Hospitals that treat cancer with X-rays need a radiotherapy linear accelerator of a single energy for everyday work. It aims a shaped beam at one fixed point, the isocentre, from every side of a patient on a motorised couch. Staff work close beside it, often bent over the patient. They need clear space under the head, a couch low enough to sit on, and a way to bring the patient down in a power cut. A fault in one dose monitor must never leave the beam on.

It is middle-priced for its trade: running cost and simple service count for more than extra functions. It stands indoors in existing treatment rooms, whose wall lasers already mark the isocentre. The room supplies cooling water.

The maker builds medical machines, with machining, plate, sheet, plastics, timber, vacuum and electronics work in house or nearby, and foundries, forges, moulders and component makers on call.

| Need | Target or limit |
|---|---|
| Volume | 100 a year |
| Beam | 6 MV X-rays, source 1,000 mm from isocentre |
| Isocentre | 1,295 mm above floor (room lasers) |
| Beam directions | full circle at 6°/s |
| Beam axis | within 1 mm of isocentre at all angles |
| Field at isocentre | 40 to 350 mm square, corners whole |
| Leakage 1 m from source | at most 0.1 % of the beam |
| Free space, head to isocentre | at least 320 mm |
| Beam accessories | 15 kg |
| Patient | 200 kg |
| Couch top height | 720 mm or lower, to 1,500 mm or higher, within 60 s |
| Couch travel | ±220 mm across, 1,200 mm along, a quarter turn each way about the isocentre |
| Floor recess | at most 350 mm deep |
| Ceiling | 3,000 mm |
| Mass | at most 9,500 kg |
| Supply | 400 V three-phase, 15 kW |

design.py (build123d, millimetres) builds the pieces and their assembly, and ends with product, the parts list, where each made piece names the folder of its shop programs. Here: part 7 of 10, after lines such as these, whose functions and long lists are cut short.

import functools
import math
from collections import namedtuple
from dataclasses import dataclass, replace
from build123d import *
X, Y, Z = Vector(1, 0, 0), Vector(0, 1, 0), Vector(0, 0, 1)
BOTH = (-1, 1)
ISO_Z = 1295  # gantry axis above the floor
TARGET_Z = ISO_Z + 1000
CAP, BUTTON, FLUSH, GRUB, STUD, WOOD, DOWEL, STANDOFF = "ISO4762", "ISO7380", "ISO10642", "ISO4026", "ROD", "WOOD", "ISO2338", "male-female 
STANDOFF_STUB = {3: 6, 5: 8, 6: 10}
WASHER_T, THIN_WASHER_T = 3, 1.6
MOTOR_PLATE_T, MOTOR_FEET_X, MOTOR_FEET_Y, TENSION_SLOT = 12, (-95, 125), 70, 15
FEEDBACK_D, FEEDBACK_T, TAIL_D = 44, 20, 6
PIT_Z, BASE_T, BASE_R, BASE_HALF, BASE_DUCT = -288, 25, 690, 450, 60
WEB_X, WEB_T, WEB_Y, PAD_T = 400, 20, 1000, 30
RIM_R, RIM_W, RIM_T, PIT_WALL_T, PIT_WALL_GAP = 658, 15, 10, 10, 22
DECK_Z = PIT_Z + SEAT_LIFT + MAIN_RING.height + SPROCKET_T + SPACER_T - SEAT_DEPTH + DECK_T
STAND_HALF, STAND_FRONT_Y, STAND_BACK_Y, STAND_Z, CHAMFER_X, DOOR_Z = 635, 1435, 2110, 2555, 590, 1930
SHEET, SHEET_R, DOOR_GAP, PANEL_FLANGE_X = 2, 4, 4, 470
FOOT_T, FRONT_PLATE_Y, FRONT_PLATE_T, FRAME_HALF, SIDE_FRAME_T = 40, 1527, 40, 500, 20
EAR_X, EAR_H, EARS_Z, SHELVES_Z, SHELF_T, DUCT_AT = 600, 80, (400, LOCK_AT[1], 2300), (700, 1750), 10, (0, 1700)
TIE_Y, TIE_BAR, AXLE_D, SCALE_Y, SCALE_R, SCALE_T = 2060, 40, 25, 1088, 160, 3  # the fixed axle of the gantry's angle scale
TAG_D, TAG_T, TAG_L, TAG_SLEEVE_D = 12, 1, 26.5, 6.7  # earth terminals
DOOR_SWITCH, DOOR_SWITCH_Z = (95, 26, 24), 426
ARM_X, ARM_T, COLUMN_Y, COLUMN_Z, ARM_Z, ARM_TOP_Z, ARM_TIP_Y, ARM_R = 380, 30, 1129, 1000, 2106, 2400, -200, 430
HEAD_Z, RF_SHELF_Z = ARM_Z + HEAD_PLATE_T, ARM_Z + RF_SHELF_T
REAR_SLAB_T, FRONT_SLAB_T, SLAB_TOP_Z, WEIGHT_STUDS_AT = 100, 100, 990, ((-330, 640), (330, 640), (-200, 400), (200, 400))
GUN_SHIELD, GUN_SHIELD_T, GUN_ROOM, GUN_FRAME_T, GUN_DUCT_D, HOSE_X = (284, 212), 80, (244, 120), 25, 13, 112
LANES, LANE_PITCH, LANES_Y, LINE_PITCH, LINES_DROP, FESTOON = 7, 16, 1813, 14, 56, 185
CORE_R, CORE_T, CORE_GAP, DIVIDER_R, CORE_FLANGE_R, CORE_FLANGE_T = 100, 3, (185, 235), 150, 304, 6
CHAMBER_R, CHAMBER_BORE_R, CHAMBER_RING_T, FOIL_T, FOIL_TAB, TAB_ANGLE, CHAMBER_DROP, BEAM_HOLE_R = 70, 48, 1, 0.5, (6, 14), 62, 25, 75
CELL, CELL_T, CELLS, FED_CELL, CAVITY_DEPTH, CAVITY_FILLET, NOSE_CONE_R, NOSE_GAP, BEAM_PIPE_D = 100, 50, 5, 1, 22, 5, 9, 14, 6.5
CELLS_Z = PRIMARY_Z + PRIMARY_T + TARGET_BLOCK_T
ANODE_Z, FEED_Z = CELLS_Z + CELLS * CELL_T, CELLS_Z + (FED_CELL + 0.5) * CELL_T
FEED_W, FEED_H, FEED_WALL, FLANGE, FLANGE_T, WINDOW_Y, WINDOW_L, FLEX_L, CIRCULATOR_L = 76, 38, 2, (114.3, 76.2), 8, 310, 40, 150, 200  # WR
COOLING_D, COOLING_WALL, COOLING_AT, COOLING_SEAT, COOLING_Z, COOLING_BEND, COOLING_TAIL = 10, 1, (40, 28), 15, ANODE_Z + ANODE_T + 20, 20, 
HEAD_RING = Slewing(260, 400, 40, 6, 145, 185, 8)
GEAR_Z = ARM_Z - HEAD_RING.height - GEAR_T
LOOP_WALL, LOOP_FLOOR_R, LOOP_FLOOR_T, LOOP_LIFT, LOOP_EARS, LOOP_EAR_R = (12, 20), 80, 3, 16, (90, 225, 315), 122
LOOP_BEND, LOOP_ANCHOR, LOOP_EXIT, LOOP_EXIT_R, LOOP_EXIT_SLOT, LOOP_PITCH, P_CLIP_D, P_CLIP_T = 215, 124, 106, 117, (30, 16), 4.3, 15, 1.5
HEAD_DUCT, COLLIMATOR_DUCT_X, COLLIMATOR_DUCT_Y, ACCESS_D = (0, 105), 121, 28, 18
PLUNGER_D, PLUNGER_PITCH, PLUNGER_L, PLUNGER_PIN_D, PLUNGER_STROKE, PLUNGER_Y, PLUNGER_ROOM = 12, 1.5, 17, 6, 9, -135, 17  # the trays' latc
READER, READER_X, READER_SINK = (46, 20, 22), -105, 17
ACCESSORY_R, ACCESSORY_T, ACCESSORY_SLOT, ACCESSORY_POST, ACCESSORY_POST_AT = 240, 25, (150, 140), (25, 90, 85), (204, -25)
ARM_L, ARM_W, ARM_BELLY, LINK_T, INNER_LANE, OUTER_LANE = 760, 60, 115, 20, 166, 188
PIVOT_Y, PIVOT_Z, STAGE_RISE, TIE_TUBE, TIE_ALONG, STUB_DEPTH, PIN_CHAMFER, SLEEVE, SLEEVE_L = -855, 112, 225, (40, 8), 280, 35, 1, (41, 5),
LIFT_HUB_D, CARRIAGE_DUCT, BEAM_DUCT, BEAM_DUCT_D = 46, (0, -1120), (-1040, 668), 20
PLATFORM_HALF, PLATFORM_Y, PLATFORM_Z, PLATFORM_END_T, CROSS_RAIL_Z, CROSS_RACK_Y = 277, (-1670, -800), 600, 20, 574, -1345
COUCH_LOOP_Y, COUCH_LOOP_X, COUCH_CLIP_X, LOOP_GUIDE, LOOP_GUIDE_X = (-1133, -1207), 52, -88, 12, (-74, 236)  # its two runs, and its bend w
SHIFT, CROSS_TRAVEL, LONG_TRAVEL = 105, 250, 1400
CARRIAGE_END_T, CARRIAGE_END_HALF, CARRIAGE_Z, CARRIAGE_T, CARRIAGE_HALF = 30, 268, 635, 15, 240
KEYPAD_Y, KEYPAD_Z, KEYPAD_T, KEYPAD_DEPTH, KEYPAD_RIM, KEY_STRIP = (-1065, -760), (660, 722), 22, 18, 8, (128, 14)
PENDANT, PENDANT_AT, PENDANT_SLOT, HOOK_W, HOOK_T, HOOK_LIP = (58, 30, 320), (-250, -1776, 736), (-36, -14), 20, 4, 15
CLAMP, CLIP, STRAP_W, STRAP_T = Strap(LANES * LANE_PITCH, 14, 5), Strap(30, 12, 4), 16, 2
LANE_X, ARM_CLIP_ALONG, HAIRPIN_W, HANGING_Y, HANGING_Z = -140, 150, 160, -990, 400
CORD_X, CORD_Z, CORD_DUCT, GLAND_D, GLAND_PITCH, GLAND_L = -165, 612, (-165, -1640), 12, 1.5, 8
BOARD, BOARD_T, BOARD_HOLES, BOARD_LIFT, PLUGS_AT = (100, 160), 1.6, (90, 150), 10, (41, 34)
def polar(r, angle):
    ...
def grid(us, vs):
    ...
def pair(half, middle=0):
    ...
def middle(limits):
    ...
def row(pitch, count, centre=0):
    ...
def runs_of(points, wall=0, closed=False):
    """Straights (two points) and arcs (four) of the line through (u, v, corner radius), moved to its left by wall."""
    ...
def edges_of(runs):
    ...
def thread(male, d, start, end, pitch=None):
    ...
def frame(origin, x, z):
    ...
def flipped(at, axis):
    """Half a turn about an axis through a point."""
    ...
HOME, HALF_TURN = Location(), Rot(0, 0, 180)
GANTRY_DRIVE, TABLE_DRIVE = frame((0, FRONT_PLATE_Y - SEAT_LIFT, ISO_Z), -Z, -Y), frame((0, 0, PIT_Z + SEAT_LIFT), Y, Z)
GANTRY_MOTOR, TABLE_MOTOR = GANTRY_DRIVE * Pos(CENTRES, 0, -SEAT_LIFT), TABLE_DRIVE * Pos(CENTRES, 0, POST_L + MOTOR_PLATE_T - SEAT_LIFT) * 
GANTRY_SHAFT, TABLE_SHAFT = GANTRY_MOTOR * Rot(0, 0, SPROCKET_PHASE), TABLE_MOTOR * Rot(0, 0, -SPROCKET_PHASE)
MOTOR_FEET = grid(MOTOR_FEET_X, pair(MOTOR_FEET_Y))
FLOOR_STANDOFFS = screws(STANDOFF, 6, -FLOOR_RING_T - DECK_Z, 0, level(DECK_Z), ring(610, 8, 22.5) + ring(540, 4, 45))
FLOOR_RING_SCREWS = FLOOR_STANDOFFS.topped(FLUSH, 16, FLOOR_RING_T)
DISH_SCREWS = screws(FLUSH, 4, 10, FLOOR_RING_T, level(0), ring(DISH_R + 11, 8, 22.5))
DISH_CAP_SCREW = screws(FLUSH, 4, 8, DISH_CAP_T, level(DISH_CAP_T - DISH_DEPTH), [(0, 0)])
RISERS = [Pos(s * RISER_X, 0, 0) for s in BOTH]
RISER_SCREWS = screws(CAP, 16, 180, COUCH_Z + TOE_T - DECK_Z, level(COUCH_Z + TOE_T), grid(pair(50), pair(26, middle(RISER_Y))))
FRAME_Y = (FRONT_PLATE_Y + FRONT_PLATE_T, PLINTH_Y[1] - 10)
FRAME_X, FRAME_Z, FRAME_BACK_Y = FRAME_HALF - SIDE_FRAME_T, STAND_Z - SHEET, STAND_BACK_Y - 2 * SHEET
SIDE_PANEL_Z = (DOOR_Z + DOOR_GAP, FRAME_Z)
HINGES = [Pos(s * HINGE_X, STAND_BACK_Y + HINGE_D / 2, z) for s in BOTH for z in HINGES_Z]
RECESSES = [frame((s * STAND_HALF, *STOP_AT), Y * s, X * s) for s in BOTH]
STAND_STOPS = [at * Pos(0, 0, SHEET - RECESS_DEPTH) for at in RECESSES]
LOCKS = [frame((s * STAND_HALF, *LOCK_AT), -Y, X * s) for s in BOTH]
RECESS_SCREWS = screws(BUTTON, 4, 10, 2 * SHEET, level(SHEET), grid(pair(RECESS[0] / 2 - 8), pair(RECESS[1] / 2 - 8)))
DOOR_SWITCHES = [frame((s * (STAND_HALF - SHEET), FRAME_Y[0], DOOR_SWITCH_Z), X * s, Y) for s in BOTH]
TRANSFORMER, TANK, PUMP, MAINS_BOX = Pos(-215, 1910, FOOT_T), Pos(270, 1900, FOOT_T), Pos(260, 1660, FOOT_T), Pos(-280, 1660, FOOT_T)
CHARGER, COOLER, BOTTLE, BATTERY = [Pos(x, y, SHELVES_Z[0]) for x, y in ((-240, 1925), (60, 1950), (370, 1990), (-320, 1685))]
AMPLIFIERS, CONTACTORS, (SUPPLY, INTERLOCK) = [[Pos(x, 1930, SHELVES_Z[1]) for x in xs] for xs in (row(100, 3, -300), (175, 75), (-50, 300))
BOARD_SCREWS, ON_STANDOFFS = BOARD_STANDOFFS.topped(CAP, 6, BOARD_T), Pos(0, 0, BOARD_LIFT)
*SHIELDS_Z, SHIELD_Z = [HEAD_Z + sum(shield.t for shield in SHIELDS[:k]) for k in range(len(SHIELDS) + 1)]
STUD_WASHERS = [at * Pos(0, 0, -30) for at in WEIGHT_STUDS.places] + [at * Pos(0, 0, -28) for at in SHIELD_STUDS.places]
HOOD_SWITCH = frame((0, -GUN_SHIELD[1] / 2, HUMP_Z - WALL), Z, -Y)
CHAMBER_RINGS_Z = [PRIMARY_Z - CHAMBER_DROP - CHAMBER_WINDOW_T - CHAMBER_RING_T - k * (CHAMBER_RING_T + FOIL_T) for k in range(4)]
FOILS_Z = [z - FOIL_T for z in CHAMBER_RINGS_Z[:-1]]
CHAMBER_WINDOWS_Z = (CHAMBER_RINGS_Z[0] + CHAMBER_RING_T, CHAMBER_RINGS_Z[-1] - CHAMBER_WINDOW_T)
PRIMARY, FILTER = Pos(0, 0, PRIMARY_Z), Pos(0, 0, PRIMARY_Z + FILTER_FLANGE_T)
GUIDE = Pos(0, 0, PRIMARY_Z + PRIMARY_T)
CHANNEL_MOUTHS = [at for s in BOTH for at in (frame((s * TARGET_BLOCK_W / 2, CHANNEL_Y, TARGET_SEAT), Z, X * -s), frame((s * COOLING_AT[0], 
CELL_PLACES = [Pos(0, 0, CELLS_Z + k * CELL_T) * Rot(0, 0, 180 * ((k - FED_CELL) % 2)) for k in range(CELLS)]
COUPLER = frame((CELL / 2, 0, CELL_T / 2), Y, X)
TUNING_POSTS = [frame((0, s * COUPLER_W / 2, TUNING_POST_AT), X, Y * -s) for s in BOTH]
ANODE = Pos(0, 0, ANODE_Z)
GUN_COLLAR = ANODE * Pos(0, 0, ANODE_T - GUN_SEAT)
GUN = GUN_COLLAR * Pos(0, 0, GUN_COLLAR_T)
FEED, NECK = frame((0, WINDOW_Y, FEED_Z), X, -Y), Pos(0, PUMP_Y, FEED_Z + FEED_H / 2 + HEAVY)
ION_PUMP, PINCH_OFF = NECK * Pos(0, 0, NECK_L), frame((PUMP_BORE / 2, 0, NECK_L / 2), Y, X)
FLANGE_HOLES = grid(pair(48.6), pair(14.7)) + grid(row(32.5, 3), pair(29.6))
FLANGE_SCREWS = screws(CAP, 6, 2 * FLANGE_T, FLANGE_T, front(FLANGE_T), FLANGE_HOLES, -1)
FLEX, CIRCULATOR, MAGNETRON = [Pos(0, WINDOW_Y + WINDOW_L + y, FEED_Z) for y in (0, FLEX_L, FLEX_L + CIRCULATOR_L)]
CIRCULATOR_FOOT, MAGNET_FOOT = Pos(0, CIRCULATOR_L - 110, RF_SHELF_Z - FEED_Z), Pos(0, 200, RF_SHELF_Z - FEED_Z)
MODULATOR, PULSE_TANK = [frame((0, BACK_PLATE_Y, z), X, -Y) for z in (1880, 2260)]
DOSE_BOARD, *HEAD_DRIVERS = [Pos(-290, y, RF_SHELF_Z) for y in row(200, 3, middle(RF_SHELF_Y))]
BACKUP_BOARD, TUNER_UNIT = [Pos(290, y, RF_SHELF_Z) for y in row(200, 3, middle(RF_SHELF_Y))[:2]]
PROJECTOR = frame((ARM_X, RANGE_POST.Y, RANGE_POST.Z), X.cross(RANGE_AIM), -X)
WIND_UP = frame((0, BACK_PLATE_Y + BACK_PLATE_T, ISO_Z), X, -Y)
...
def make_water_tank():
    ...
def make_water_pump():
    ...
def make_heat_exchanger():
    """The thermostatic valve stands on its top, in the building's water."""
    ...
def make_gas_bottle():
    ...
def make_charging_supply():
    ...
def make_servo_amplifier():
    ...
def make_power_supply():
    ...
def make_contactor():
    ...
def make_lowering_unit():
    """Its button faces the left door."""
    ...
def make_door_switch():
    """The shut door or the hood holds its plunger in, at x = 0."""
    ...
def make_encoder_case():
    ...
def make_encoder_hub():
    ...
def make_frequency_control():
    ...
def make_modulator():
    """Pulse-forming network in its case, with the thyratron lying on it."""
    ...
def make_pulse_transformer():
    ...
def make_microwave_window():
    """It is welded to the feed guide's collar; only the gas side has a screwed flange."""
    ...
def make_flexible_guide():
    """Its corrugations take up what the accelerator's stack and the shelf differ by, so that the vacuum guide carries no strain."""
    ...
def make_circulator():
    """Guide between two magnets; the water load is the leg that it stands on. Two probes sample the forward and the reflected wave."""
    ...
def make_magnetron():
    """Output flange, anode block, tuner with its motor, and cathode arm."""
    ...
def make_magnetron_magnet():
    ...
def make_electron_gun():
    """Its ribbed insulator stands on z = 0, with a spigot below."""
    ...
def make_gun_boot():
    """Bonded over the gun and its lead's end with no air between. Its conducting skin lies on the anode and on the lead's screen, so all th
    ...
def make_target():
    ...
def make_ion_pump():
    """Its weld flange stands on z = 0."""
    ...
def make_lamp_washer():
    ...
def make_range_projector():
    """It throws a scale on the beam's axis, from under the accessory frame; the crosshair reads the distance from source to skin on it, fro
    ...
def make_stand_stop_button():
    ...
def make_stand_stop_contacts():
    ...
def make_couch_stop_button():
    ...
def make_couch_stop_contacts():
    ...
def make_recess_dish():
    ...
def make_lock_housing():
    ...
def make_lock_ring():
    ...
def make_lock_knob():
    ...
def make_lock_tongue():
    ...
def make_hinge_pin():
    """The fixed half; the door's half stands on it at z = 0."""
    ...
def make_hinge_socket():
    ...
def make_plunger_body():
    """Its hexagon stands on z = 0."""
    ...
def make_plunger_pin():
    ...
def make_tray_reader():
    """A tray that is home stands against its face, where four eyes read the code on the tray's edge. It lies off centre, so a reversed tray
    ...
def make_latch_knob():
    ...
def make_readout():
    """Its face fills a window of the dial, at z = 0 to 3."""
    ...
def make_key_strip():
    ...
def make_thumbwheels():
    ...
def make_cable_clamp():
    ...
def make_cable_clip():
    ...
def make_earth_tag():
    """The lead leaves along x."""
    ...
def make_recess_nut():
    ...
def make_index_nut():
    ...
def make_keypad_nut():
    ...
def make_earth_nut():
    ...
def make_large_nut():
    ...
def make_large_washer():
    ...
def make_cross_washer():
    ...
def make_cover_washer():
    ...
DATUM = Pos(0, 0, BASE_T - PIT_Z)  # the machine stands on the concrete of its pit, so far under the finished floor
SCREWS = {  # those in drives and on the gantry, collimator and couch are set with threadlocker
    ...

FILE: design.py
    "Loop standoff": LOOP_STANDOFFS,
    "Loop floor screw": LOOP_FLOOR_SCREWS,
    "Loop wall screw": LOOP_WALL_SCREWS,
    "Loop clip screw": LOOP_CLIP_SCREW.at(LOOP_CLIP),
    "Gear dowel": GEAR_DOWELS,
    "Pillar screw": PILLAR_SCREWS,
    "Cheek screw": CHEEK_SCREWS.at(*PAIR),
    "Jaw set screw": JAW_GRUB.at(*[at * JAW_SHAFT * JAW_PINION for at in PAIR]),
    "Jaw motor screw": JAW_MOTOR_SCREWS.at(*[at * JAW_MOTOR for at in PAIR]),
    "Jaw deck screw": JAW_DECK_SCREWS,
    "Jaw rail screw": JAW_RAIL_SCREWS.at(*JAW_RAILS),
    "Jaw stop": JAW_STOPS.at(*JAW_RAILS),
    "Lower jaw screw": LOWER_JAW_SCREWS.at(*JAW_LUGS).at(*PAIR),
    "Jaw cam screw": CAM_SCREWS.at(*PAIR),
    "Carrier screw": CARRIER_SCREWS.at(*JAW_BLOCKS).at(*PAIR),
    "Jaw nut screw": JAW_NUT_SCREWS.at(*PAIR),
    "Drive face screw": DRIVE_FACE_SCREWS.at(JAW_DRIVE).at(*PAIR),
    "Drive angle screw": DRIVE_ANGLE_SCREWS.at(*PAIR),
    "Optics screw": MIRROR_SCREWS,
    "Lamp screw": LAMP_SCREWS + LAMP_BRACKET_SCREWS,
    "Index screw": INDEX_SCREWS.at(*PAIR).at(Pos(0, 0, SHROUD_Z)),
    "Upper ring screw": UPPER_RING_SCREWS,
    "Accessory dowel": ACCESSORY_DOWELS,
    "Crosshair screw": CROSSHAIR_SCREWS,
    "Drum screw": DRUM_SCREWS,
    "Reader screw": READER_SCREWS.at(*READERS),
    "Post screw": POST_SCREWS.at(*ACCESSORY_POSTS),
    "Tray rail screw": TRAY_RAIL_SCREWS.at(*TRAY_RAILS),
    "Rib screw": COLUMN_RIB_SCREWS + ARM_RIB_SCREWS,
    "Back standoff": TRAY_STANDOFFS,
    "Hood standoff": HOOD_STANDOFFS,
    "Hump standoff": HUMP_STANDOFFS,
    "Hump screw": HUMP_SCREWS,
    "Skirt standoff": SKIRT_STANDOFFS,
    "Pan standoff": PAN_STANDOFFS + THROAT_STANDOFFS,
    "Bezel standoff": BEZEL_STANDOFFS,
    "Apron standoff": APRON_STANDOFFS,
    "Weight standoff": WEIGHT_STANDOFFS,
    "Back screw": TRAY_SCREWS + HOOD_BACK_SCREWS,
    "Hood screw": HEAD_HOOD_SCREWS + REAR_HOOD_SCREWS,
    "Skirt screw": SKIRT_SCREWS,
    "Pan screw": PAN_SCREWS + THROAT_SCREWS,
    "Apron screw": APRON_SCREWS,
    "Weight cover screw": WEIGHT_COVER_SCREWS,
    "Bezel screw": BEZEL_SCREWS,
    "Floor standoff": FLOOR_STANDOFFS,
    "Floor ring screw": FLOOR_RING_SCREWS,
    "Dish screw": DISH_SCREWS,
    "Dish cap screw": DISH_CAP_SCREW,
    "Riser screw": RISER_SCREWS.at(*RISERS),
    "Lift rail screw": LIFT_RAIL_SCREWS.at(*LIFT_RAILS),
    "Crosshead screw": CROSSHEAD_SCREWS,
    "Crosshead set screw": CROSSHEAD_GRUBS,
    "Ball nut screw": BALL_NUT_SCREWS.at(BALL_NUT),
    "Thrust screw": THRUST_SCREWS.at(THRUST),
    "Lift set screw": LIFT_GRUB.at(LIFT_MOTOR),
    "Lift motor screw": LIFT_MOTOR_SCREWS,
    "Arm set screw": ARM_GRUBS.at(*OUTER_PLACES),
    "Centre set screw": CENTRE_GRUB.at(*OUTER_PLACES),
    "Bellows foot screw": BELLOWS_FOOT_SCREWS,
    "Bellows top screw": BELLOWS_TOP_SCREWS,
    "Platform set screw": TOP_PIN_GRUBS,
    "Platform cover screw": PLATFORM_COVER_SCREWS,
    "Cross rack screw": CROSS_RACK_SCREWS.at(CROSS_RACK),
    "Cross rail screw": CROSS_RAIL_SCREWS.at(*CROSS_RAILS),
    "Cross stop screw": CROSS_STOP_SCREWS.at(*CROSS_RAILS),
    "Carriage end screw": CARRIAGE_END_SCREWS.at(*CROSS_RAILS).at(CARRIAGE),
    "Carriage screw": CARRIAGE_SCREWS.at(CARRIAGE),
    "Beam screw": BEAM_SCREWS.at(CARRIAGE),
    "Beam end screw": BEAM_END_SCREWS.at(CARRIAGE),
    "Beam lid screw": BEAM_LID_SCREWS.at(CARRIAGE),
    "Loop guide screw": LOOP_GUIDE_SCREWS.at(*LOOP_GUIDES),
    "Brake strip screw": BRAKE_STRIP_SCREWS.at(CARRIAGE),
    "Long rail screw": LONG_RAIL_SCREWS.at(*LONG_RAILS).at(CARRIAGE),
    "Long stop screw": LONG_STOP_SCREWS.at(*LONG_RAILS).at(CARRIAGE),
    "Long rack screw": LONG_RACK_SCREWS.at(CARRIAGE * LONG_RACK),
    "Cover standoff": COVER_STANDOFFS.at(CARRIAGE),
    "Side cover screw": SIDE_COVER_SCREWS.at(CARRIAGE),
    "Keypad screw": THUMBWHEEL_SCREWS.at(*THUMBWHEELS).at(CARRIAGE),
    "Hook standoff": HOOK_STANDOFFS.at(CARRIAGE),
    "Hook screw": HOOK_SCREWS.at(CARRIAGE),
    "Saddle screw": SADDLE_SCREWS.at(CARRIAGE),
    "Hanger screw": HANGER_SCREWS.at(CARRIAGE),
    "Hanger motor screw": HANGER_MOTOR_SCREWS.at(PLANETS[2]),
    "Saddle cheek screw": SADDLE_CHEEK_SCREWS.at(*LONG_BLOCKS).at(CARRIAGE),
    "Top bar screw": TOP_BAR_SCREWS.at(CARRIAGE),
    "Top bar dowel": TOP_BAR_DOWELS.at(CARRIAGE),
    "Rail stop screw": RAIL_STOP_SCREWS.at(*RAIL_STOPS).at(CARRIAGE),
    "Strap screw": STRAP_SCREWS.at(CARRIAGE),
    "Cross bar screw": CROSS_BAR_SCREWS.at(CARRIAGE),
    "Side rail screw": (FRONT_RAIL_SCREWS + REAR_RAIL_SCREWS).at(CARRIAGE),
    "Head end screw": HEAD_END_SCREWS.at(CARRIAGE),
    "Treatment panel screw": TAN_PANEL_SCREWS.at(CARRIAGE),
    "Foot panel screw": GREY_PANEL_SCREWS.at(CARRIAGE),
    "Clamp screw": CLAMP_SCREWS.at(*CLAMPS),

    "Clip screw": CLIP_SCREWS.at(*CLIPS),
    "Earth screw": EARTH_SCREW.at(*EARTH_TAGS, *COUCH_TAGS),
    "Door earth screw": DOOR_EARTH_SCREW.at(*DOOR_TAGS),
}


def sited(*point):
    return [round(v, 4) for v in Vector(*point) + DATUM.position]


LISTED_WITH = {  # sets that take the same standard part share its line of the parts list
    "Back screw": ["Weight cover screw", "Side cover screw", "Drum screw", "Beam lid screw"],
    "Rear panel screw": ["Lid screw", "Hook screw"],
    "Pan screw": ["Skirt screw", "Apron screw", "Side panel screw"],
    "Clip screw": ["Loop guide screw", "Loop clip screw", "Crosshair screw"],
    "Window screw": ["Circulator screw", "Magnetron screw"],
    "Head ring screw": ["Short gear screw", "Top plate screw"],
    "Door switch screw": ["Hood switch screw"],
    "Lower unit screw": ["Lamp screw"],
    "Upper unit screw": ["Shelf unit screw"],
    "Floor unit screw": ["Wind-up screw", "Drive angle screw"],
    "Optics screw": ["Filter screw", "Reader screw"],
    "Lower jaw screw": ["Jaw cam screw"],
    "Carrier screw": ["Jaw rail screw"],
    "Guide dowel": ["Accessory dowel"],
    "Gearbox screw": ["Lift motor screw"],
    "Centre set screw": ["Crosshead set screw"],
    "Carriage screw": ["Carriage end screw"],
    "Tray rail screw": ["Rail stop screw"],
    "Long rail screw": ["Lift rail screw"],
    "Planetary screw": ["Chamber screw"],
    "Side rail screw": ["Cross stop screw", "Long stop screw"],
    "Pan standoff": ["Floor standoff"],
    "Hood standoff": ["Apron standoff"],
    "Skirt standoff": ["Bezel standoff"],
}


def fitted(line):
    return [DATUM * at * SCREWS[name].screw for name in (line, *LISTED_WITH.get(line, ())) for at in SCREWS[name].places]


def listed(name):
    """Its line of the parts list, and how many copies come before its own."""
    for line, others in LISTED_WITH.items():
        if name in others:
            return line, sum(len(SCREWS[other].seats) for other in (line, *others[: others.index(name)]))
    return name, 0


def under(name, t):
    """Where the washers of these screws lie."""
    return [at * Pos(0, 0, -t) for at in SCREWS[name].places]


def of(name, first=0, last=0):
    """The names of copies first to last; of 1 to first; or of a whole set of screws."""
    first, last = (first, last) if last else (1, first or len(SCREWS[name].seats))
    line, before = listed(name)
    return [f"{line}-{before + k}" for k in range(first, last + 1)]


def put(way, travel, *copies):
    return {"put": list(copies), "from": [round(v, 4) for v in Vector(way).normalized()], "travel": travel}


def driven(name, first=0, last=0):
    """The steps that drive these screws home, one for each direction."""
    s, ways = SCREWS[name], {}
    for copy in of(name, first, last):
        ways.setdefault(tuple(round(v, 4) + 0 for v in s.seats[of(name).index(copy)][1]), []).append(copy)
    return [put(way, STANDOFF_STUB[s.d] + 2 if s.kind == STANDOFF else s.length + 2, *copies) for way, copies in ways.items()]


def singly(name, first=0, last=0, deep=0):
    """One step for each screw, where each has its own way in; deep is how far it is lowered to its hole."""
    return [{**step, "travel": step["travel"] + deep} for copy in of(name, first, last) for k in [of(name).index(copy) + 1] for step in driven(name, k, k)]


def strapped(name, k, way):
    return [put(way, 30, f"Cable {name.lower()}-{k}"), *driven(f"{name} screw", 2 * k - 1, 2 * k)]


def group(name, first, *steps):
    return {"group": name, "steps": [{"put": first if isinstance(first, list) else [first]}, *steps]}


def sensor(k):
    return [put(Plane(FEEDBACK[k - 1]).z_dir, 15, f"Feedback box-{k}"), *driven("Feedback screw", 2 * k - 1, 2 * k)]


def boarded(k, board):
    return [*driven("Board standoff", 4 * k - 3, 4 * k), put(Z, 40, board), *driven("Board screw", 4 * k - 3, 4 * k)]


def earthed(k):
    """The doors' tags are numbered between those of the frame and those of the couch."""
    return [put(SCREWS["Earth screw"].seats[k - 1][1], 15, f"Earth tag-{k + len(DOOR_TAGS) * (k > len(EARTH_TAGS))}"), *driven("Earth screw", k, k)]


def joined(how, base, *copies):
    return [[copy, base, how] for copy in copies]


def hinge(name, on, at, axis, limits=None, moves=None):
    return {"name": name, "type": "hinge", "on": on, "moves": moves or name, "at": sited(at), "axis": list(axis), **({"range": list(limits)} if limits else {})}


def slide(name, on, at, axis, limits, moves=None):
    return {**hinge(name, on, at, axis, limits, moves), "type": "slide"}


def made(folder, material, finish, tapped=None):
    return {"folder": folder, "material": material, "finish": finish, **({"threads": tapped} if tapped else {})}


def bought(name, material, finish, grams, tapped=None):
    return {"bought": name, "material": material, "finish": finish, "grams": grams, **({"threads": tapped} if tapped else {})}


def standard(s):
    if s.kind != STANDOFF:
        return {"bought": s.name}
    ends = [thread(True, s.d, (0, 0, 0), (0, 0, -STANDOFF_STUB[s.d])), thread(False, s.d, (0, 0, s.length), (0, 0, max(2, s.length - 2.5 * s.d)))]
    return bought(s.name, "steel", "zinc steel", round(s.d**2 * s.length * 0.018, 1), ends)


def flange_threads(y):
    """Those of a waveguide flange whose face lies at y."""
    return [thread(False, FLANGE_SCREWS.d, (x, y, z), (x, y - FLANGE_T, z)) for x, z in FLANGE_HOLES]


STEEL, STRONG_STEEL, SHEET_STEEL, SHAFT_STEEL, ALLOY, SHEET_ALLOY = "mild steel S235", "structural steel S355", "steel DC01", "alloy steel 42CrMo4", "aluminium 6061-T6", "aluminium 5052-H32"
CREAM, GREY, DARK, RED, COUCH_WHITE, BOARD_GREEN = "#e4e2d2 plastic", "#948e8a plastic", "#161616 plastic", "#c0281e plastic", "#e2e1da plastic", "#1d6b3a plastic"
STAND_GREY, CREAM_PAINT, COUCH_PAINT, FLOOR_CREAM, PANEL_GREY, PANEL_TAN, RING_GREY = "#8c8781 paint", "#e4e2d2 paint", "#e2e1da paint", "#dcd6ae paint", "#77797a paint", "#c2a37c paint", "#58534b paint"
FRAME, WEIGHT, UNIT, MOTOR, BLACK = "#5d6873 paint", "#44484c paint", "#b8bab6 paint", "#31506e paint", "#121212 paint"
ZINC, BLACKENED = "zinc steel", "blackened steel"
HEAVY_ALLOY = "tungsten heavy alloy ASTM B777 class 3, 18 g/cm3, sintered and ground"
SIDES = ((1, -1, "Left"), (2, 1, "Right"))
JAWS, GUIDE_CELLS = ((1, 1), (2, -1)), ["Guide cell-1", "Fed cell-1", *of("Guide cell", 2, CELLS - 1)]
GUIDE_STACK, DIVIDERS = ["Target block-1", *GUIDE_CELLS, "Anode block-1"], of("Wind-up divider", LANES + 1)
CHAMBER_LAYERS = ["Chamber window-1", *[f"Chamber {'foil' if k % 2 else 'ring'}-{k // 2 + 1}" for k in range(7)], "Chamber window-2"]



POWER, SIGNAL, HIGH_VOLTAGE, WATER, GAS, EARTH = "black rubber", "grey plastic", "#b3261a plastic", "#2a62b8 plastic", "#2f8b45 plastic", "#9cba28 plastic"


def cable(d, finish, *legs):
    """Each leg is a body and the corners that lie on it; the corners are rounded by up to six diameters."""
    corners = [(body, Vector(p)) for body, *points in legs for p in points]
    runs = [b - a for (_, a), (_, b) in zip(corners, corners[1:])]
    points = [(*corners[0], runs[0])]
    for (body, p), before, after in zip(corners[1:], runs, runs[1:]):
        cut = min(6 * d, before.length * (0.95 if before is runs[0] else 0.49), after.length * (0.95 if after is runs[-1] else 0.49))
        points += [(body, p - before.normalized() * cut, before), (body, p + after.normalized() * cut, after)]
    return {"d": d, "finish": finish, "through": [[body, [round(v, 1) for v in sited(p)], [round(v, 3) for v in way.normalized()]] for body, p, way in [*points, (*corners[-1], runs[-1])]]}


def on(place, *points):
    return [(place * Pos(p)).position for p in points]


def rise(p, z):
    """A terminal, and the corner straight above it."""
    return [Vector(p), Vector(Vector(p).X, Vector(p).Y, z)]


def drop(p, z):
    return rise(p, z)[::-1]


def bridge(d, finish, body, a, b, z):
    return cable(d, finish, (body, *rise(a, z), *drop(b, z)))


def shaft_way(lane, start, end):
    """Up or down through the ducts of the stand's shelves."""
    x, y = grid((-138, -120, 120, 138), row(20, 5, DUCT_AT[1]))[lane]
    return [(x, y, start), (x, y, end)]


def plug(board, k):
    """Plugs 0 to 3 stand along a board's left edge, 4 to 7 along its right."""
    return on(BOARDS[board] * ON_STANDOFFS, (*grid(pair(PLUGS_AT[0]), row(PLUGS_AT[1], 4))[k], BOARD_T))[0]


def wind_up(d, finish, lane, feed, onward):
    """A line to the gantry: down through the stand's clamp, in a hanging loop to its lane on the drum, half round that, through the core, and up an arm. The loop rises and falls as the gantry turns."""
    def half_turn(centre, radius, start):
        return [(centre[0] + u, y, centre[1] + v) for k in range(4) for u, v in [polar(radius / math.cos(math.pi / 8), start * (1 + 2 * k))]]

    y, x, r, top = row(LANE_PITCH, LANES, LANES_Y)[lane], FRAME_X - CLAMP.h / 2, CORE_R + d / 2 + 0.5, Vector(feed[-1]).Z
    s, across, low, deep = (-1 if lane < 3 else 1), row(LINE_PITCH, LANES)[lane], ISO_Z - LINES_DROP, row(LANE_PITCH, LANES, CLAMPS[1].position.Y)[lane if lane > 2 else 2 - lane]
    arm = s * (ARM_X - CLAMP.h / 2)
    return cable(d, finish, ("base", *feed, (x - 110, y, top), (x, y, top), *half_turn(((x + r) / 2, ISO_Z - FESTOON), (x - r) / 2, -22.5)),
                 ("gantry", *half_turn((0, ISO_Z), r, 22.5), (-r, y, low), (across, y, low), (across, deep, low), (arm, deep, low), (arm, deep, onward[0]), *onward[1:]))


def to_couch(d, finish, x, feed, *onward):
    """A line to the couch: down the stand, under the turntable's bearing, one and a half times round its bore and over the deck."""
    floor, deck = PIT_Z - BASE_T / 2, DECK_Z + CLIP.h / 2
    turn = [(*polar(190 + x, 135 + 45 * k), floor + 16 * k) for k in range(11)]
    return cable(d, finish, ("base", *feed, (x, DUCT_AT[1], 200), (x, DUCT_AT[1], floor), (x, 230, floor), *turn[:6]), ("turntable", *turn[6:], (x, -190, deck - 11), (x, -250, deck + 4), (x, -360, deck), (x, -560, deck), (x, -560, COUCH_FLOOR_Z + 6), *onward[0]), *onward[1:])


def up_scissors(out):
    """A line from the floor's clip up the lift: across the pivot's axis, along the lower arms, round their rear shaft in a wide hairpin, through the upper arm's clips, and into a loop that hangs from the platform; out is its place in the bundle."""
    lane, knee, shift = CLIP.h / 2 - INNER_LANE, EYES[0] - 34 - out / 2, 4 - out
    clipped = [[(along, shift, lane) for along in (clip - 45, clip + 75)] for clip in pair(ARM_CLIP_ALONG)]
    return [("turntable", (LANE_X - out, LANE_Y + out, COUCH_FLOOR_Z + CLIP.h / 2), (LANE_X - out, PIVOT_Y + 15 + out, PIVOT_Z)),
            ("pivot arms", *on(PIVOT_ARMS, (-30, -38, LANE_X - out), (knee, -40 - out, lane + HAIRPIN_W - out))),
            ("hinge arms", *on(HINGE_ARMS, (knee, 70 - out, lane), *clipped[0], (0, shift - 46, lane), *clipped[1])),
            ("platform", *[(lane + HAIRPIN_W + out, y, HANGING_Z - out) for y in (HANGING_Y + out, COUCH_LOOP_Y[0] + 3 - 3 * out)])]


def to_carriage(out, feed, *onward):
    """A line from the grommet to the carriage. It lies flat on the platform, under the side covers' relief, in a hairpin that rolls between two guides by half the carriage's travel; out is its place in the bundle."""
    near, far = COUCH_LOOP_Y[0] + out, COUCH_LOOP_Y[1] - out
    low, high, tip, turn = PLATFORM_Z + 6.5, CARRIAGE_Z - 6.5, COUCH_LOOP_X + (SHIFT + near - far) / 2, SHIFT + COUCH_CLIP_X - 52 - out
    return [("platform", *feed, (Vector(feed[-1]).X, near, low), (tip, near, low)), ("carriage", (tip, far, low), (SHIFT + COUCH_CLIP_X + 50, far, high), (turn, far, high), (turn, CARRIAGE_DUCT[1] + out, high), (SHIFT, CARRIAGE_DUCT[1] + out, high), *onward)]


def to_collimator(lane, start, *onward):
    """A line to the collimator: along the shield's slot, through the head plate, round the loop's wall and back along the bearing's bore in a hairpin that rolls as the collimator turns, then through the clip and the loop's floor. Onward corners without a height lie just over the top plate."""
    x, high, low, (layer, nest) = row(5, 6)[lane], 2185 + 7 * lane, HEAD_Z + 6, divmod(lane, 2)
    u, v, floor = row(LOOP_PITCH, 3)[layer], row(LOOP_PITCH, 2)[nest], GEAR_Z + 11 + LOOP_PITCH * layer
    inner, outer, z = BEAM_HOLE_R + LOOP_WALL[0] + 4.5 + v, HEAD_RING.bore / 2 - 4.5 - v, LOOP_Z + P_CLIP_D / 2 + P_CLIP_T + u
    out, back = [[*[(*polar(r / math.cos(math.radians(10)), a), z) for a in range(LOOP_BEND - reach, LOOP_BEND, 20)], *on(Rot(0, 0, LOOP_BEND), (r, (outer - inner) / 2, z))] for r, reach in ((inner, 90), (outer, 70))]
    slot = [(-170, 510 + x, high), (x, 475, high), (x, 425, low), (x, 345, low), (-42, 300, low + 7 * lane), (-42, 190, low + 7 * lane), (-u, inner, HEAD_Z + 30), (-u, inner, z), (-30, inner - 2, z)]
    down = [*on(LOOP_CLIP, (P_CLIP_D - v, 10, z - LOOP_Z)), *on(Rot(0, 0, LOOP_EXIT), *[(LOOP_EXIT_R - v, -u, height) for height in (z, floor)])]
    return cable(4, POWER, ("gantry", *rise(start, high), *slot, *out), ("collimator", *back[::-1], *down, *[(*p, floor)[:3] for p in onward]))


def duct(s, y, z):
    """Over the top plate, past the mirror, and down through one of its two ducts."""
    return *[(0, 92)] * (s > 0), (s * 92, 68), (s * COLLIMATOR_DUCT_X, y), (s * COLLIMATOR_DUCT_X, y, z)


def chamber_lead(start, foil, along, *corners):
    """From a dose board or the bias supply, along the shield's slot to a foil's tab."""
    x, z = 44 - along, FOILS_Z[foil] + FOIL_T / 2
    return cable(3, SIGNAL, ("gantry", *rise(start, z + 12), *[(*corner, z + 12) for corner in (*corners, (x, 440))], (x, 330, z), (x, 110, z), *on(Rot(0, 0, TAB_ANGLE), (CHAMBER_R + FOIL_TAB[0], along, z))))


def tray_leads(k):
    """A slot's reader, from the pilot lamp's cable, and its latch sensor. They are bonded along the side of the ring that faces the other ring."""
    way, lane = BOTH[k], -ACCESSORY_SLOT[0] - 16
    z = READERS[k].position.Z + way * (ACCESSORY_T / 2 + 2)
    socket = READERS[k].position + Vector(0, -READER[2] / 2, way * READER[1] / 2)
    feed = [(*PILOT_DUCT, PILOT_LAMP.position.Z), (*PILOT_DUCT, UPPER_RING_Z - 12), *[(lane - 22, -66, height) for height in (UPPER_RING_Z - 12, z)[: k + 1]], (lane - 4, -20, z), (lane - 4, 125, z)]
    latch = [PLUNGERS[k].position + Vector(-3, 0, way * 7), (lane, PLUNGER_Y, z + way * 5), (lane, PLUNGER_Y + 50, z), (lane, 125, z)]
    return [cable(3, POWER, ("collimator", *run, (READER_X - 25, socket.Y, z), (READER_X - 8, socket.Y, z + way * 3), socket)) for run in (feed, latch)]


def feedback_lead(body, k, motor):
    """From a motor's terminals, given in its feedback box's frame, round to that box."""
    out = Vector(motor[0], motor[1]).normalized()
    reach = Vector(motor[0], motor[1]).length + 14
    return cable(3, SIGNAL, (body, *on(FEEDBACK[k - 1], motor, out * reach + Z * motor[2], out * reach + Z * FEEDBACK_T / 2, out * FEEDBACK_D / 2 + Z * FEEDBACK_T / 2)))


def keypad_leads(s):
    """Stop button, thumbwheels and the two key strips of one side."""
    def at(x, y, z):
        return SHIFT + s * x, y, z

    y, z = BEAM_DUCT
    back = KEYPAD_X - KEYPAD_T - 18
    trunk = [*rise(plug(4, 1 if s < 0 else 2), z + 28), at(90, y, z), at(back - 18, y, z)]
    ends = [place.position for place in (THUMBWHEELS[1], *KEY_STRIPS[2:])]
    return [cable(4, POWER, ("carriage", *trunk[:-1], at(back - 24, y - 3, z), at(KEYPAD_FLOOR_X - 30, COUCH_STOPS[1].position.Y, KEYPAD_Z[1] - 26))),
            *[cable(3, SIGNAL, ("carriage", *trunk, at(back - 18, y + 40, p.Z), at(back, p.Y, p.Z), at(KEYPAD_FLOOR_X, p.Y, p.Z))) for p in ends]]


def tag_end(place, reach=30):
    return on(place, *[(TAG_L + x, 0, TAG_SLEEVE_D / 2) for x in (0, reach)])


def door_leads(k, s, name):
    """Stop button and earth, which hang in a loop beside the hinges, and the door's switch, in series with the button."""
    door, x = f"{name.lower()} door", s * (FRAME_HALF + 25)
    return [cable(5, POWER, ("base", *rise(plug(0, 4 * k - 2), 1975), (s * 440, 1960, 1975), (x, 1960, 1900), (x, 2075, 1820), (x, 2075, 1700)), (door, (s * 560, 2085, 1450), (s * 610, 2040, 1382), (s * 610, 1860, 1382), *on(STAND_STOPS[k - 1], (s * 70, 0, -38), (s * 11, 0, -38)))),
            cable(4, POWER, ("base", *rise(plug(0, 4 * k - 2), 1990), (s * 440, 1880, 1990), (x, 1880, 1990), *drop((x, FRAME_Y[0] + DOOR_SWITCH[2] / 2, DOOR_SWITCH_Z + DOOR_SWITCH[1] / 2), 1990))),
            cable(5, EARTH, ("base", *tag_end(EARTH_TAGS[k])), (door, (s * 590, 2040, 950), *tag_end(DOOR_TAGS[k - 1])[::-1]))]


def coiled_cord():
    """It hangs in a loop from the pendant's grip to the gland."""
    x, y, top, bottom = SHIFT + PENDANT_AT[0], PENDANT_AT[1], PENDANT_AT[2] - PENDANT[2], 170
    far = SHIFT + CORD_X
    line = Wire(edges_of(runs_of([(x, top - 20), (x, bottom, 40), (far, bottom, 40), (far, CORD_Z - 30)])))
    count = int(line.length / 2.5)
    coil = [Vector(p.X, y, p.Y) + Vector(-way.Y, 0, way.X) * u + Y * v for k in range(count) for p, way, (u, v) in [(line @ (k / count), line % (k / count), polar(10, 90 * k))]]
    return [(x, y, top), (x, y, top - 15), *coil, (far, y, CORD_Z - 22), (far, y, CORD_Z)]


EARTH_BAR = on(MAINS_BOX, (80, 0, 220), (80, -35, 220))
TRANSFORMER_TAPS = on(TRANSFORMER, *[(x, -58, 370) for x in row(50, 6)])
AMPLIFIER_TAPS = [on(at, *[(-15, y, 200) for y in row(50, 4)]) for at in AMPLIFIERS]
FIRST_TAPS, SECOND_TAPS = [on(at, *[(x, y, 80) for x, y in grid(row(24, 3), pair(35))]) for at in CONTACTORS]
BATTERY_TAPS, TUNER_TAPS = on(BATTERY, *[(x, 15, 190) for x in row(50, 3)]), on(TUNER_UNIT, *[(0, y, 60) for y in row(30, 4)])
MAIN_TERMINALS = [on(at, (-18, 250, -130), (-18, 250, -85)) for at in MAIN_MOTORS]
COOLING_ENDS = [on(at, *[(x, COOLING_AT[1], COOLING_Z) for x in (COOLING_AT[0] + COOLING_BEND + COOLING_TAIL, HOSE_X)]) for at in PAIR]
LANE_Y, LONG_X, ANODE_Y = CLIPS[2].position.Y, CLIPS[3].position.X, (MAGNETRON * MAGNET_FOOT).position.Y

if __name__ == "__main__":
    base_web, stand_side_frame, lock_keeper, cover_lug = make_base_web(), make_stand_side_frame(), make_lock_keeper(), make_cover_lug()
    stand_side_panel, hinge_pin, hinge_socket, recess_dish = make_stand_side_panel(), make_hinge_pin(), make_hinge_socket(), make_recess_dish()
    recess_nut, stand_stop_button, stand_stop_contacts, lock_housing = make_recess_nut(), make_stand_stop_button(), make_stand_stop_contacts(), make_lock_housing()
    lock_ring, lock_knob, lock_tongue, servo_amplifier = make_lock_ring(), make_lock_knob(), make_lock_tongue(), make_servo_amplifier()
    driver_board, main_outer_ring, main_inner_ring, chain_wheel = make_driver_board(), make_main_outer_ring(), make_main_inner_ring(), make_chain_wheel()
    bearing_spacer, chain, motor_plate, motor_post = make_bearing_spacer(), make_chain(), make_motor_plate(), make_motor_post()
    main_gearmotor, main_output, sprocket, feedback_box = make_main_gearmotor(), make_main_output(), make_sprocket(), make_feedback_box()
    gantry_arm, rib_block, rear_weight, front_weight = make_gantry_arm(), make_rib_block(), make_rear_weight(), make_front_weight()
    tuning_post, large_washer, large_nut, chamber_foil = make_tuning_post(), make_large_washer(), make_large_nut(), make_chamber_foil()
    chamber_ring, guide_cell, side_cavity, planetary_gearmotor = make_chamber_ring(), make_guide_cell(), make_side_cavity(), make_planetary_gearmotor()
    planetary_output, pinion, motor_mount, collimator_pillar = make_planetary_output(), make_pinion(), make_motor_mount(), make_collimator_pillar()
    jaw_cheek, upper_jaw, jaw_sector, track_roller = make_jaw_cheek(), make_upper_jaw(), make_jaw_sector(), make_track_roller()
    jaw_gearmotor, jaw_output, jaw_pinion, jaw_rail = make_jaw_gearmotor(), make_jaw_output(), make_jaw_pinion(), make_jaw_rail()
    small_block, jaw_carrier, lower_jaw, jaw_screw_gearmotor = make_small_block(), make_jaw_carrier(), make_lower_jaw(), make_jaw_screw_gearmotor()
    jaw_screw, jaw_nut, jaw_drive_angle, accessory_post = make_jaw_screw(), make_jaw_nut(), make_jaw_drive_angle(), make_accessory_post()
    tray_rail, plunger_body, plunger_pin, column_rib = make_tray_rail(), make_plunger_body(), make_plunger_pin(), make_column_rib()
    arm_rib, latch_block, latch_knob, display_grille = make_arm_rib(), make_latch_block(), make_latch_knob(), make_display_grille()
    readout, couch_riser, couch_toe, couch_sill = make_readout(), make_couch_riser(), make_couch_toe(), make_couch_sill()

    pivot_lug, lift_stop, lift_rail, large_block = make_pivot_lug(), make_lift_stop(), make_lift_rail(), make_large_block()
    block_washer, outer_arm, inner_arm, arm_tie = make_block_washer(), make_outer_arm(), make_inner_arm(), make_arm_tie()
    flanged_bush_piece, centre_bush, scissor_shaft, centre_shaft = make_flanged_bush(), make_centre_bush(), make_scissor_shaft(), make_centre_shaft()
    platform_shaft, stub_pin, pivot_pin, pivot_sleeve = make_platform_shaft(), make_stub_pin(), make_pivot_pin(), make_pivot_sleeve()
    platform_side, platform_end, cross_rail, carriage_end = make_platform_side(), make_platform_end(), make_cross_rail(), make_carriage_end()
    beam_side, beam_end, brake_strip, long_rail = make_beam_side(), make_beam_end(), make_brake_strip(), make_long_rail()
    couch_stop_button, couch_stop_contacts, key_strip, thumbwheels = make_couch_stop_button(), make_couch_stop_contacts(), make_key_strip(), make_thumbwheels()
    saddle_cheek, top_bar, cross_bar, front_side_rail = make_saddle_cheek(), make_top_bar(), make_cross_bar(), make_front_side_rail()
    rear_side_rail, cable_clamp, cable_clip, earth_tag = make_rear_side_rail(), make_cable_clamp(), make_cable_clip(), make_earth_tag()
    earth_nut, door_switch, contactor, dose_board = make_earth_nut(), make_door_switch(), make_contactor(), make_dose_board()
    wind_up_divider, channel_plug, cooling_tube, scale_index = make_wind_up_divider(), make_channel_plug(), make_cooling_tube(), make_scale_index()
    index_nut, cover_washer, lift_gusset, cross_block = make_index_nut(), make_cover_washer(), make_lift_gusset(), make_cross_block()
    cross_washer, keypad_nut, head_bracket, rail_stop = make_cross_washer(), make_keypad_nut(), make_head_bracket(), make_rail_stop()
    chamber_window, jaw_lug, jaw_bush, jaw_trunnion = make_chamber_window(), make_jaw_lug(), make_jaw_bush(), make_jaw_trunnion()
    jaw_cam, lamp_washer, tray_reader, loop_guide = make_jaw_cam(), make_lamp_washer(), make_tray_reader(), make_loop_guide()
    cross_stop, long_stop, seat_ring = make_cross_stop(), make_long_stop(), make_seat_ring()
    assembly = Compound(children=[
        DATUM * make_base_plate(),  # Base plate-1
        *[DATUM * Pos(x, 0, 0) * base_web for x in (WEB_X, -WEB_X - WEB_T)],  # Base web
        DATUM * make_stand_pad(),  # Stand pad-1
        DATUM * Rot(0, 0, 90 + PIT_WALL_GAP) * make_pit_wall(),  # Pit wall-1
        DATUM * make_floor_rim(),  # Floor rim-1
        *fitted("Levelling screw"),  # Levelling screw
        DATUM * make_stand_foot(),  # Stand foot-1
        DATUM * make_stand_front_plate(),  # Stand front plate-1
        *[DATUM * at * stand_side_frame for at in [HOME, Pos(-FRAME_X - FRAME_HALF, 0, 0)]],  # Stand side frame
        DATUM * make_lower_shelf(),  # Lower shelf-1
        DATUM * make_upper_shelf(),  # Upper shelf-1
        DATUM * make_stand_tie(),  # Stand tie-1
        *[DATUM * Pos(x, 0, z) * lock_keeper for x, z in grid(pair((EAR_X + STAND_HALF - SHEET) / 2), EARS_Z)],  # Lock keeper
        *fitted("Foot screw"),  # Foot screw
        *fitted("Jack screw"),  # Jack screw
        *[DATUM * at * door_switch for at in [*DOOR_SWITCHES, HOOD_SWITCH]],  # Door switch
        *fitted("Door switch screw"),  # Door switch screw
        DATUM * make_scale_axle(),  # Scale axle-1
        *fitted("Axle screw"),  # Axle screw
        DATUM * frame((0, SCALE_Y + SCALE_T, ISO_Z), X, -Y) * make_gantry_scale(),  # Gantry scale-1
        *fitted("Scale screw"),  # Scale screw
        DATUM * make_plinth(),  # Plinth-1
        *fitted("Plinth screw"),  # Plinth screw
        DATUM * make_right_front_cover(),  # Right front cover-1
        DATUM * make_right_door(),  # Right door-1
        DATUM * make_left_front_cover(),  # Left front cover-1
        DATUM * make_left_door(),  # Left door-1
        *[DATUM * Pos(0, 0, z - EARS_Z[0]) * turn * cover_lug for turn in (HOME, flipped((0, 0, EARS_Z[0]), Y)) for z in EARS_Z],  # Cover lug
        *fitted("Front cover screw"),  # Front cover screw
        *[DATUM * at * stand_side_panel for at in [HOME, flipped((0, 0, middle(SIDE_PANEL_Z)), Y)]],  # Stand side panel
        DATUM * make_stand_rear_panel(),  # Stand rear panel-1
        DATUM * make_stand_lid(),  # Stand lid-1
        *fitted("Rear panel screw"),  # Rear panel screw
        *[DATUM * at * hinge_pin for at in HINGES],  # Hinge pin
        *[DATUM * at * hinge_socket for at in HINGES],  # Hinge socket
        *[DATUM * at * recess_dish for at in RECESSES],  # Recess dish
        *fitted("Recess screw"),  # Recess screw
        *[DATUM * at * recess_nut for at in RECESS_SCREWS.at(*RECESSES).nuts + PLATFORM_CLIP_SCREWS.nuts],  # Recess nut
        *[DATUM * at * stand_stop_button for at in STAND_STOPS],  # Stand stop button
        *[DATUM * at * stand_stop_contacts for at in STAND_STOPS],  # Stand stop contacts
        *[DATUM * at * lock_housing for at in LOCKS],  # Lock housing
        *[DATUM * at * Pos(0, 0, -SHEET) * Rot(180, 0, 0) * lock_ring for at in LOCKS],  # Lock ring
        *[DATUM * at * lock_knob for at in LOCKS],  # Lock knob
        *[DATUM * at * lock_tongue for at in LOCKS],  # Lock tongue
        DATUM * MAINS_BOX * make_mains_box(),  # Mains box-1
        DATUM * TRANSFORMER * make_transformer(),  # Transformer-1
        DATUM * TANK * make_water_tank(),  # Water tank-1
        DATUM * PUMP * make_water_pump(),  # Water pump-1
        DATUM * CHARGER * make_charging_supply(),  # Charging supply-1
        DATUM * COOLER * make_heat_exchanger(),  # Heat exchanger-1
        DATUM * BOTTLE * make_gas_bottle(),  # Gas bottle-1
        *[DATUM * at * servo_amplifier for at in AMPLIFIERS],  # Servo amplifier
        DATUM * SUPPLY * make_power_supply(),  # Power supply-1
        *[DATUM * at * contactor for at in CONTACTORS],  # Contactor
        DATUM * BATTERY * make_lowering_unit(),  # Lowering unit-1
        *fitted("Transformer screw"),  # Transformer screw
        *fitted("Floor unit screw"),  # Floor unit screw
        *fitted("Lower unit screw"),  # Lower unit screw
        *fitted("Upper unit screw"),  # Upper unit screw
        DATUM * INTERLOCK * ON_STANDOFFS * make_interlock_board(),  # Interlock board-1
        *[DATUM * at * ON_STANDOFFS * dose_board for at in (DOSE_BOARD, BACKUP_BOARD)],  # Dose board
        *[DATUM * at * ON_STANDOFFS * driver_board for at in BOARDS[2:5]],  # Driver board
        *fitted("Board standoff"),  # Board standoff
        *fitted("Board screw"),  # Board screw
        *[DATUM * at * seat_ring for at in [GANTRY_DRIVE, TABLE_DRIVE]],  # Seat ring
        *[DATUM * at * main_outer_ring for at in [GANTRY_DRIVE, TABLE_DRIVE]],  # Main outer ring
        *[DATUM * at * main_inner_ring for at in [GANTRY_DRIVE, TABLE_DRIVE]],  # Main inner ring
        *fitted("Gantry ring screw"),  # Gantry ring screw
        *fitted("Turntable ring screw"),  # Turntable ring screw
        *[DATUM * at * chain_wheel for at in [GANTRY_DRIVE, TABLE_DRIVE]],  # Chain wheel
        *[DATUM * at * bearing_spacer for at in [GANTRY_DRIVE, TABLE_DRIVE]],  # Bearing spacer
        *fitted("Gantry hub screw"),  # Gantry hub screw
        *fitted("Deck screw"),  # Deck screw
        *fitted("Hub dowel"),  # Hub dowel
        *[DATUM * at * chain for at in [GANTRY_DRIVE, TABLE_DRIVE]],  # Chain
        *[DATUM * at * motor_plate for at in MAIN_MOTORS],  # Motor plate
        *[DATUM * TABLE_MOTOR * Pos(x, y, MOTOR_PLATE_T) * motor_post for x, y in MOTOR_FEET],  # Motor post
        *[DATUM * at * main_gearmotor for at in MAIN_MOTORS],  # Main gearmotor
        *[DATUM * at * main_output for at in [GANTRY_SHAFT, TABLE_SHAFT]],  # Main output
        *[DATUM * at * sprocket for at in SPROCKETS],  # Sprocket
        *fitted("Sprocket set screw"),  # Sprocket set screw
        *fitted("Gearbox screw"),  # Gearbox screw
        *fitted("Gantry motor screw"),  # Gantry motor screw
        *fitted("Turntable motor screw"),  # Turntable motor screw
        *[DATUM * at * feedback_box for at in FEEDBACK],  # Feedback box
        *fitted("Feedback screw"),  # Feedback screw
        DATUM * make_gantry_back_plate(),  # Gantry back plate-1
        DATUM * WIND_UP * make_wind_up_flange(),  # Wind-up flange-1
        DATUM * WIND_UP * Pos(0, 0, -CORE_FLANGE_T - CORE_L) * Rot(0, 0, CORE_GAP[1]) * make_wind_up_core(),  # Wind-up core-1
        *[DATUM * frame((0, y, ISO_Z), X, -Y) * wind_up_divider for y in DIVIDERS_Y],  # Wind-up divider
        DATUM * WIND_UP * make_encoder_case(),  # Encoder case-1
        DATUM * WIND_UP * make_encoder_hub(),  # Encoder hub-1
        *fitted("Encoder screw"),  # Encoder screw
        *fitted("Encoder set screw"),  # Encoder set screw
        *[DATUM * at * gantry_arm for at in [HOME, Pos(-2 * ARM_X - ARM_T, 0, 0)]],  # Gantry arm
        DATUM * make_head_plate(),  # Head plate-1
        DATUM * make_microwave_shelf(),  # Microwave shelf-1
        DATUM * make_hood_bow(),  # Hood bow-1
        *[DATUM * at * rib_block for at in [*COLUMN_BLOCKS, *ARM_BLOCKS]],  # Rib block
        *[DATUM * Pos(0, k * REAR_SLAB_T, 0) * rear_weight for k in (1, 0)],  # Rear weight
        *[DATUM * Pos(0, k * FRONT_SLAB_T, 0) * front_weight for k in (1, 0)],  # Front weight
        DATUM * Pos(0, 0, SHIELDS_Z[0]) * make_shield_base(),  # Shield base-1
        DATUM * Pos(0, 0, SHIELDS_Z[1]) * make_shield_ring(),  # Shield ring-1
        DATUM * Pos(0, 0, SHIELDS_Z[2]) * make_shield_collar(),  # Shield collar-1
        DATUM * Pos(0, 0, SHIELDS_Z[3]) * make_shield_cap(),  # Shield cap-1
        DATUM * Pos(0, 0, SHIELDS_Z[4]) * make_shield_crown(),  # Shield crown-1
        *fitted("Head dowel"),  # Head dowel
        *fitted("Primary dowel"),  # Primary dowel
        *fitted("Guide dowel"),  # Guide dowel
        *fitted("Weight stud"),  # Weight stud
        *fitted("Shield stud"),  # Shield stud
        DATUM * make_gun_shield(),  # Gun shield-1
        DATUM * make_gun_frame(),  # Gun frame-1
        DATUM * make_shield_lid(),  # Shield lid-1
        *fitted("Shield lid screw"),  # Shield lid screw
        DATUM * make_trim_weight(),  # Trim weight-1
        *fitted("Trim weight screw"),  # Trim weight screw
        *[DATUM * at * large_washer for at in STUD_WASHERS + under("Foot screw", WASHER_T)],  # Large washer
        *[DATUM * at * Pos(0, 0, WASHER_T) * large_nut for at in STUD_WASHERS],  # Large nut
        *[DATUM * Pos(0, 0, z) * chamber_foil for z in FOILS_Z],  # Chamber foil
        *[DATUM * Pos(0, 0, z) * chamber_ring for z in CHAMBER_RINGS_Z],  # Chamber ring
        *[DATUM * Pos(0, 0, z) * chamber_window for z in CHAMBER_WINDOWS_Z],  # Chamber window
        *fitted("Chamber standoff"),  # Chamber standoff
        DATUM * PRIMARY * make_primary_collimator(),  # Primary collimator-1
        DATUM * FILTER * make_flattening_filter(),  # Flattening filter-1
        *fitted("Primary screw"),  # Primary screw
        DATUM * GUIDE * make_target_block(),  # Target block-1
        *[DATUM * GUIDE * at * channel_plug for at in CHANNEL_MOUTHS],  # Channel plug
        DATUM * Pos(0, 0, TARGET_Z) * make_target(),  # Target-1
        *[DATUM * at * guide_cell for k, at in enumerate(CELL_PLACES) if k != FED_CELL],  # Guide cell
        DATUM * CELL_PLACES[FED_CELL] * make_fed_cell(),  # Fed cell-1
        *[DATUM * at * COUPLER * side_cavity for at in CELL_PLACES],  # Side cavity
        *[DATUM * at * COUPLER * seat * tuning_post for seat in TUNING_POSTS for at in CELL_PLACES],  # Tuning post
        DATUM * ANODE * make_anode_block(),  # Anode block-1
        DATUM * FEED * make_feed_guide(),  # Feed guide-1
        DATUM * FEED * make_window_collar(),  # Window collar-1
        DATUM * NECK * make_pump_neck(),  # Pump neck-1
        DATUM * NECK * PINCH_OFF * make_pinch_off_tube(),  # Pinch-off tube-1
        *[DATUM * at * Pos(*COOLING_AT, CELLS_Z - COOLING_SEAT) * cooling_tube for at in PAIR],  # Cooling tube
        DATUM * ION_PUMP * make_ion_pump(),  # Ion pump-1
        DATUM * GUN_COLLAR * make_gun_collar(),  # Gun collar-1
        DATUM * GUN * make_electron_gun(),  # Electron gun-1
        DATUM * GUN * make_gun_boot(),  # Gun boot-1
        *fitted("Guide screw"),  # Guide screw
        DATUM * Pos(0, WINDOW_Y, FEED_Z) * make_microwave_window(),  # Microwave window-1
        DATUM * CIRCULATOR * make_circulator(),  # Circulator-1
        DATUM * FLEX * make_flexible_guide(),  # Flexible guide-1
        DATUM * MAGNETRON * make_magnetron(),  # Magnetron-1
        DATUM * MAGNETRON * make_magnetron_magnet(),  # Magnetron magnet-1
        *fitted("Window screw"),  # Window screw
        *fitted("Microwave screw"),  # Microwave screw
        DATUM * TUNER_UNIT * make_frequency_control(),  # Frequency control-1
        DATUM * PROJECTOR * make_range_projector(),  # Range projector-1
        DATUM * MODULATOR * make_modulator(),  # Modulator-1
        DATUM * PULSE_TANK * make_pulse_transformer(),  # Pulse transformer-1
        *fitted("Pulse unit screw"),  # Pulse unit screw
        *[DATUM * at * planetary_gearmotor for at in PLANETS],  # Planetary gearmotor
        *[DATUM * at * planetary_output for at in PLANETS],  # Planetary output
        *[DATUM * at * PINION * pinion for at in PLANETS],  # Pinion
        *fitted("Pinion set screw"),  # Pinion set screw
        *[DATUM * at * motor_mount for at in PLANETS[:2]],  # Motor mount
        *fitted("Planetary screw"),  # Planetary screw
        *fitted("Mount screw"),  # Mount screw
        DATUM * HEAD_BEARING * make_head_outer_ring(),  # Head outer ring-1
        DATUM * HEAD_BEARING * make_head_inner_ring(),  # Head inner ring-1
        *fitted("Head ring screw"),  # Head ring screw
        DATUM * make_ring_gear(),  # Ring gear-1
        *fitted("Gear screw"),  # Gear screw
        *fitted("Gear dowel"),  # Gear dowel
        DATUM * make_collimator_top_plate(),  # Collimator top plate-1
        *[DATUM * Pos(x, y, 0) * collimator_pillar for x, y in PILLARS],  # Collimator pillar
        *fitted("Pillar screw"),  # Pillar screw
        *[DATUM * at * SWING * jaw_cheek for at in PAIR],  # Jaw cheek
        *fitted("Cheek screw"),  # Cheek screw
        *[DATUM * at * SWING * upper_jaw for at in PAIR],  # Upper jaw
        *[DATUM * at * SWING * jaw_sector for at in PAIR],  # Jaw sector
        *[DATUM * at * track_roller for at in (ROLLER_STUDS.at(SWING).at(*PAIR) + FOLLOWER_STUD.at(*PAIR)).places],  # Track roller
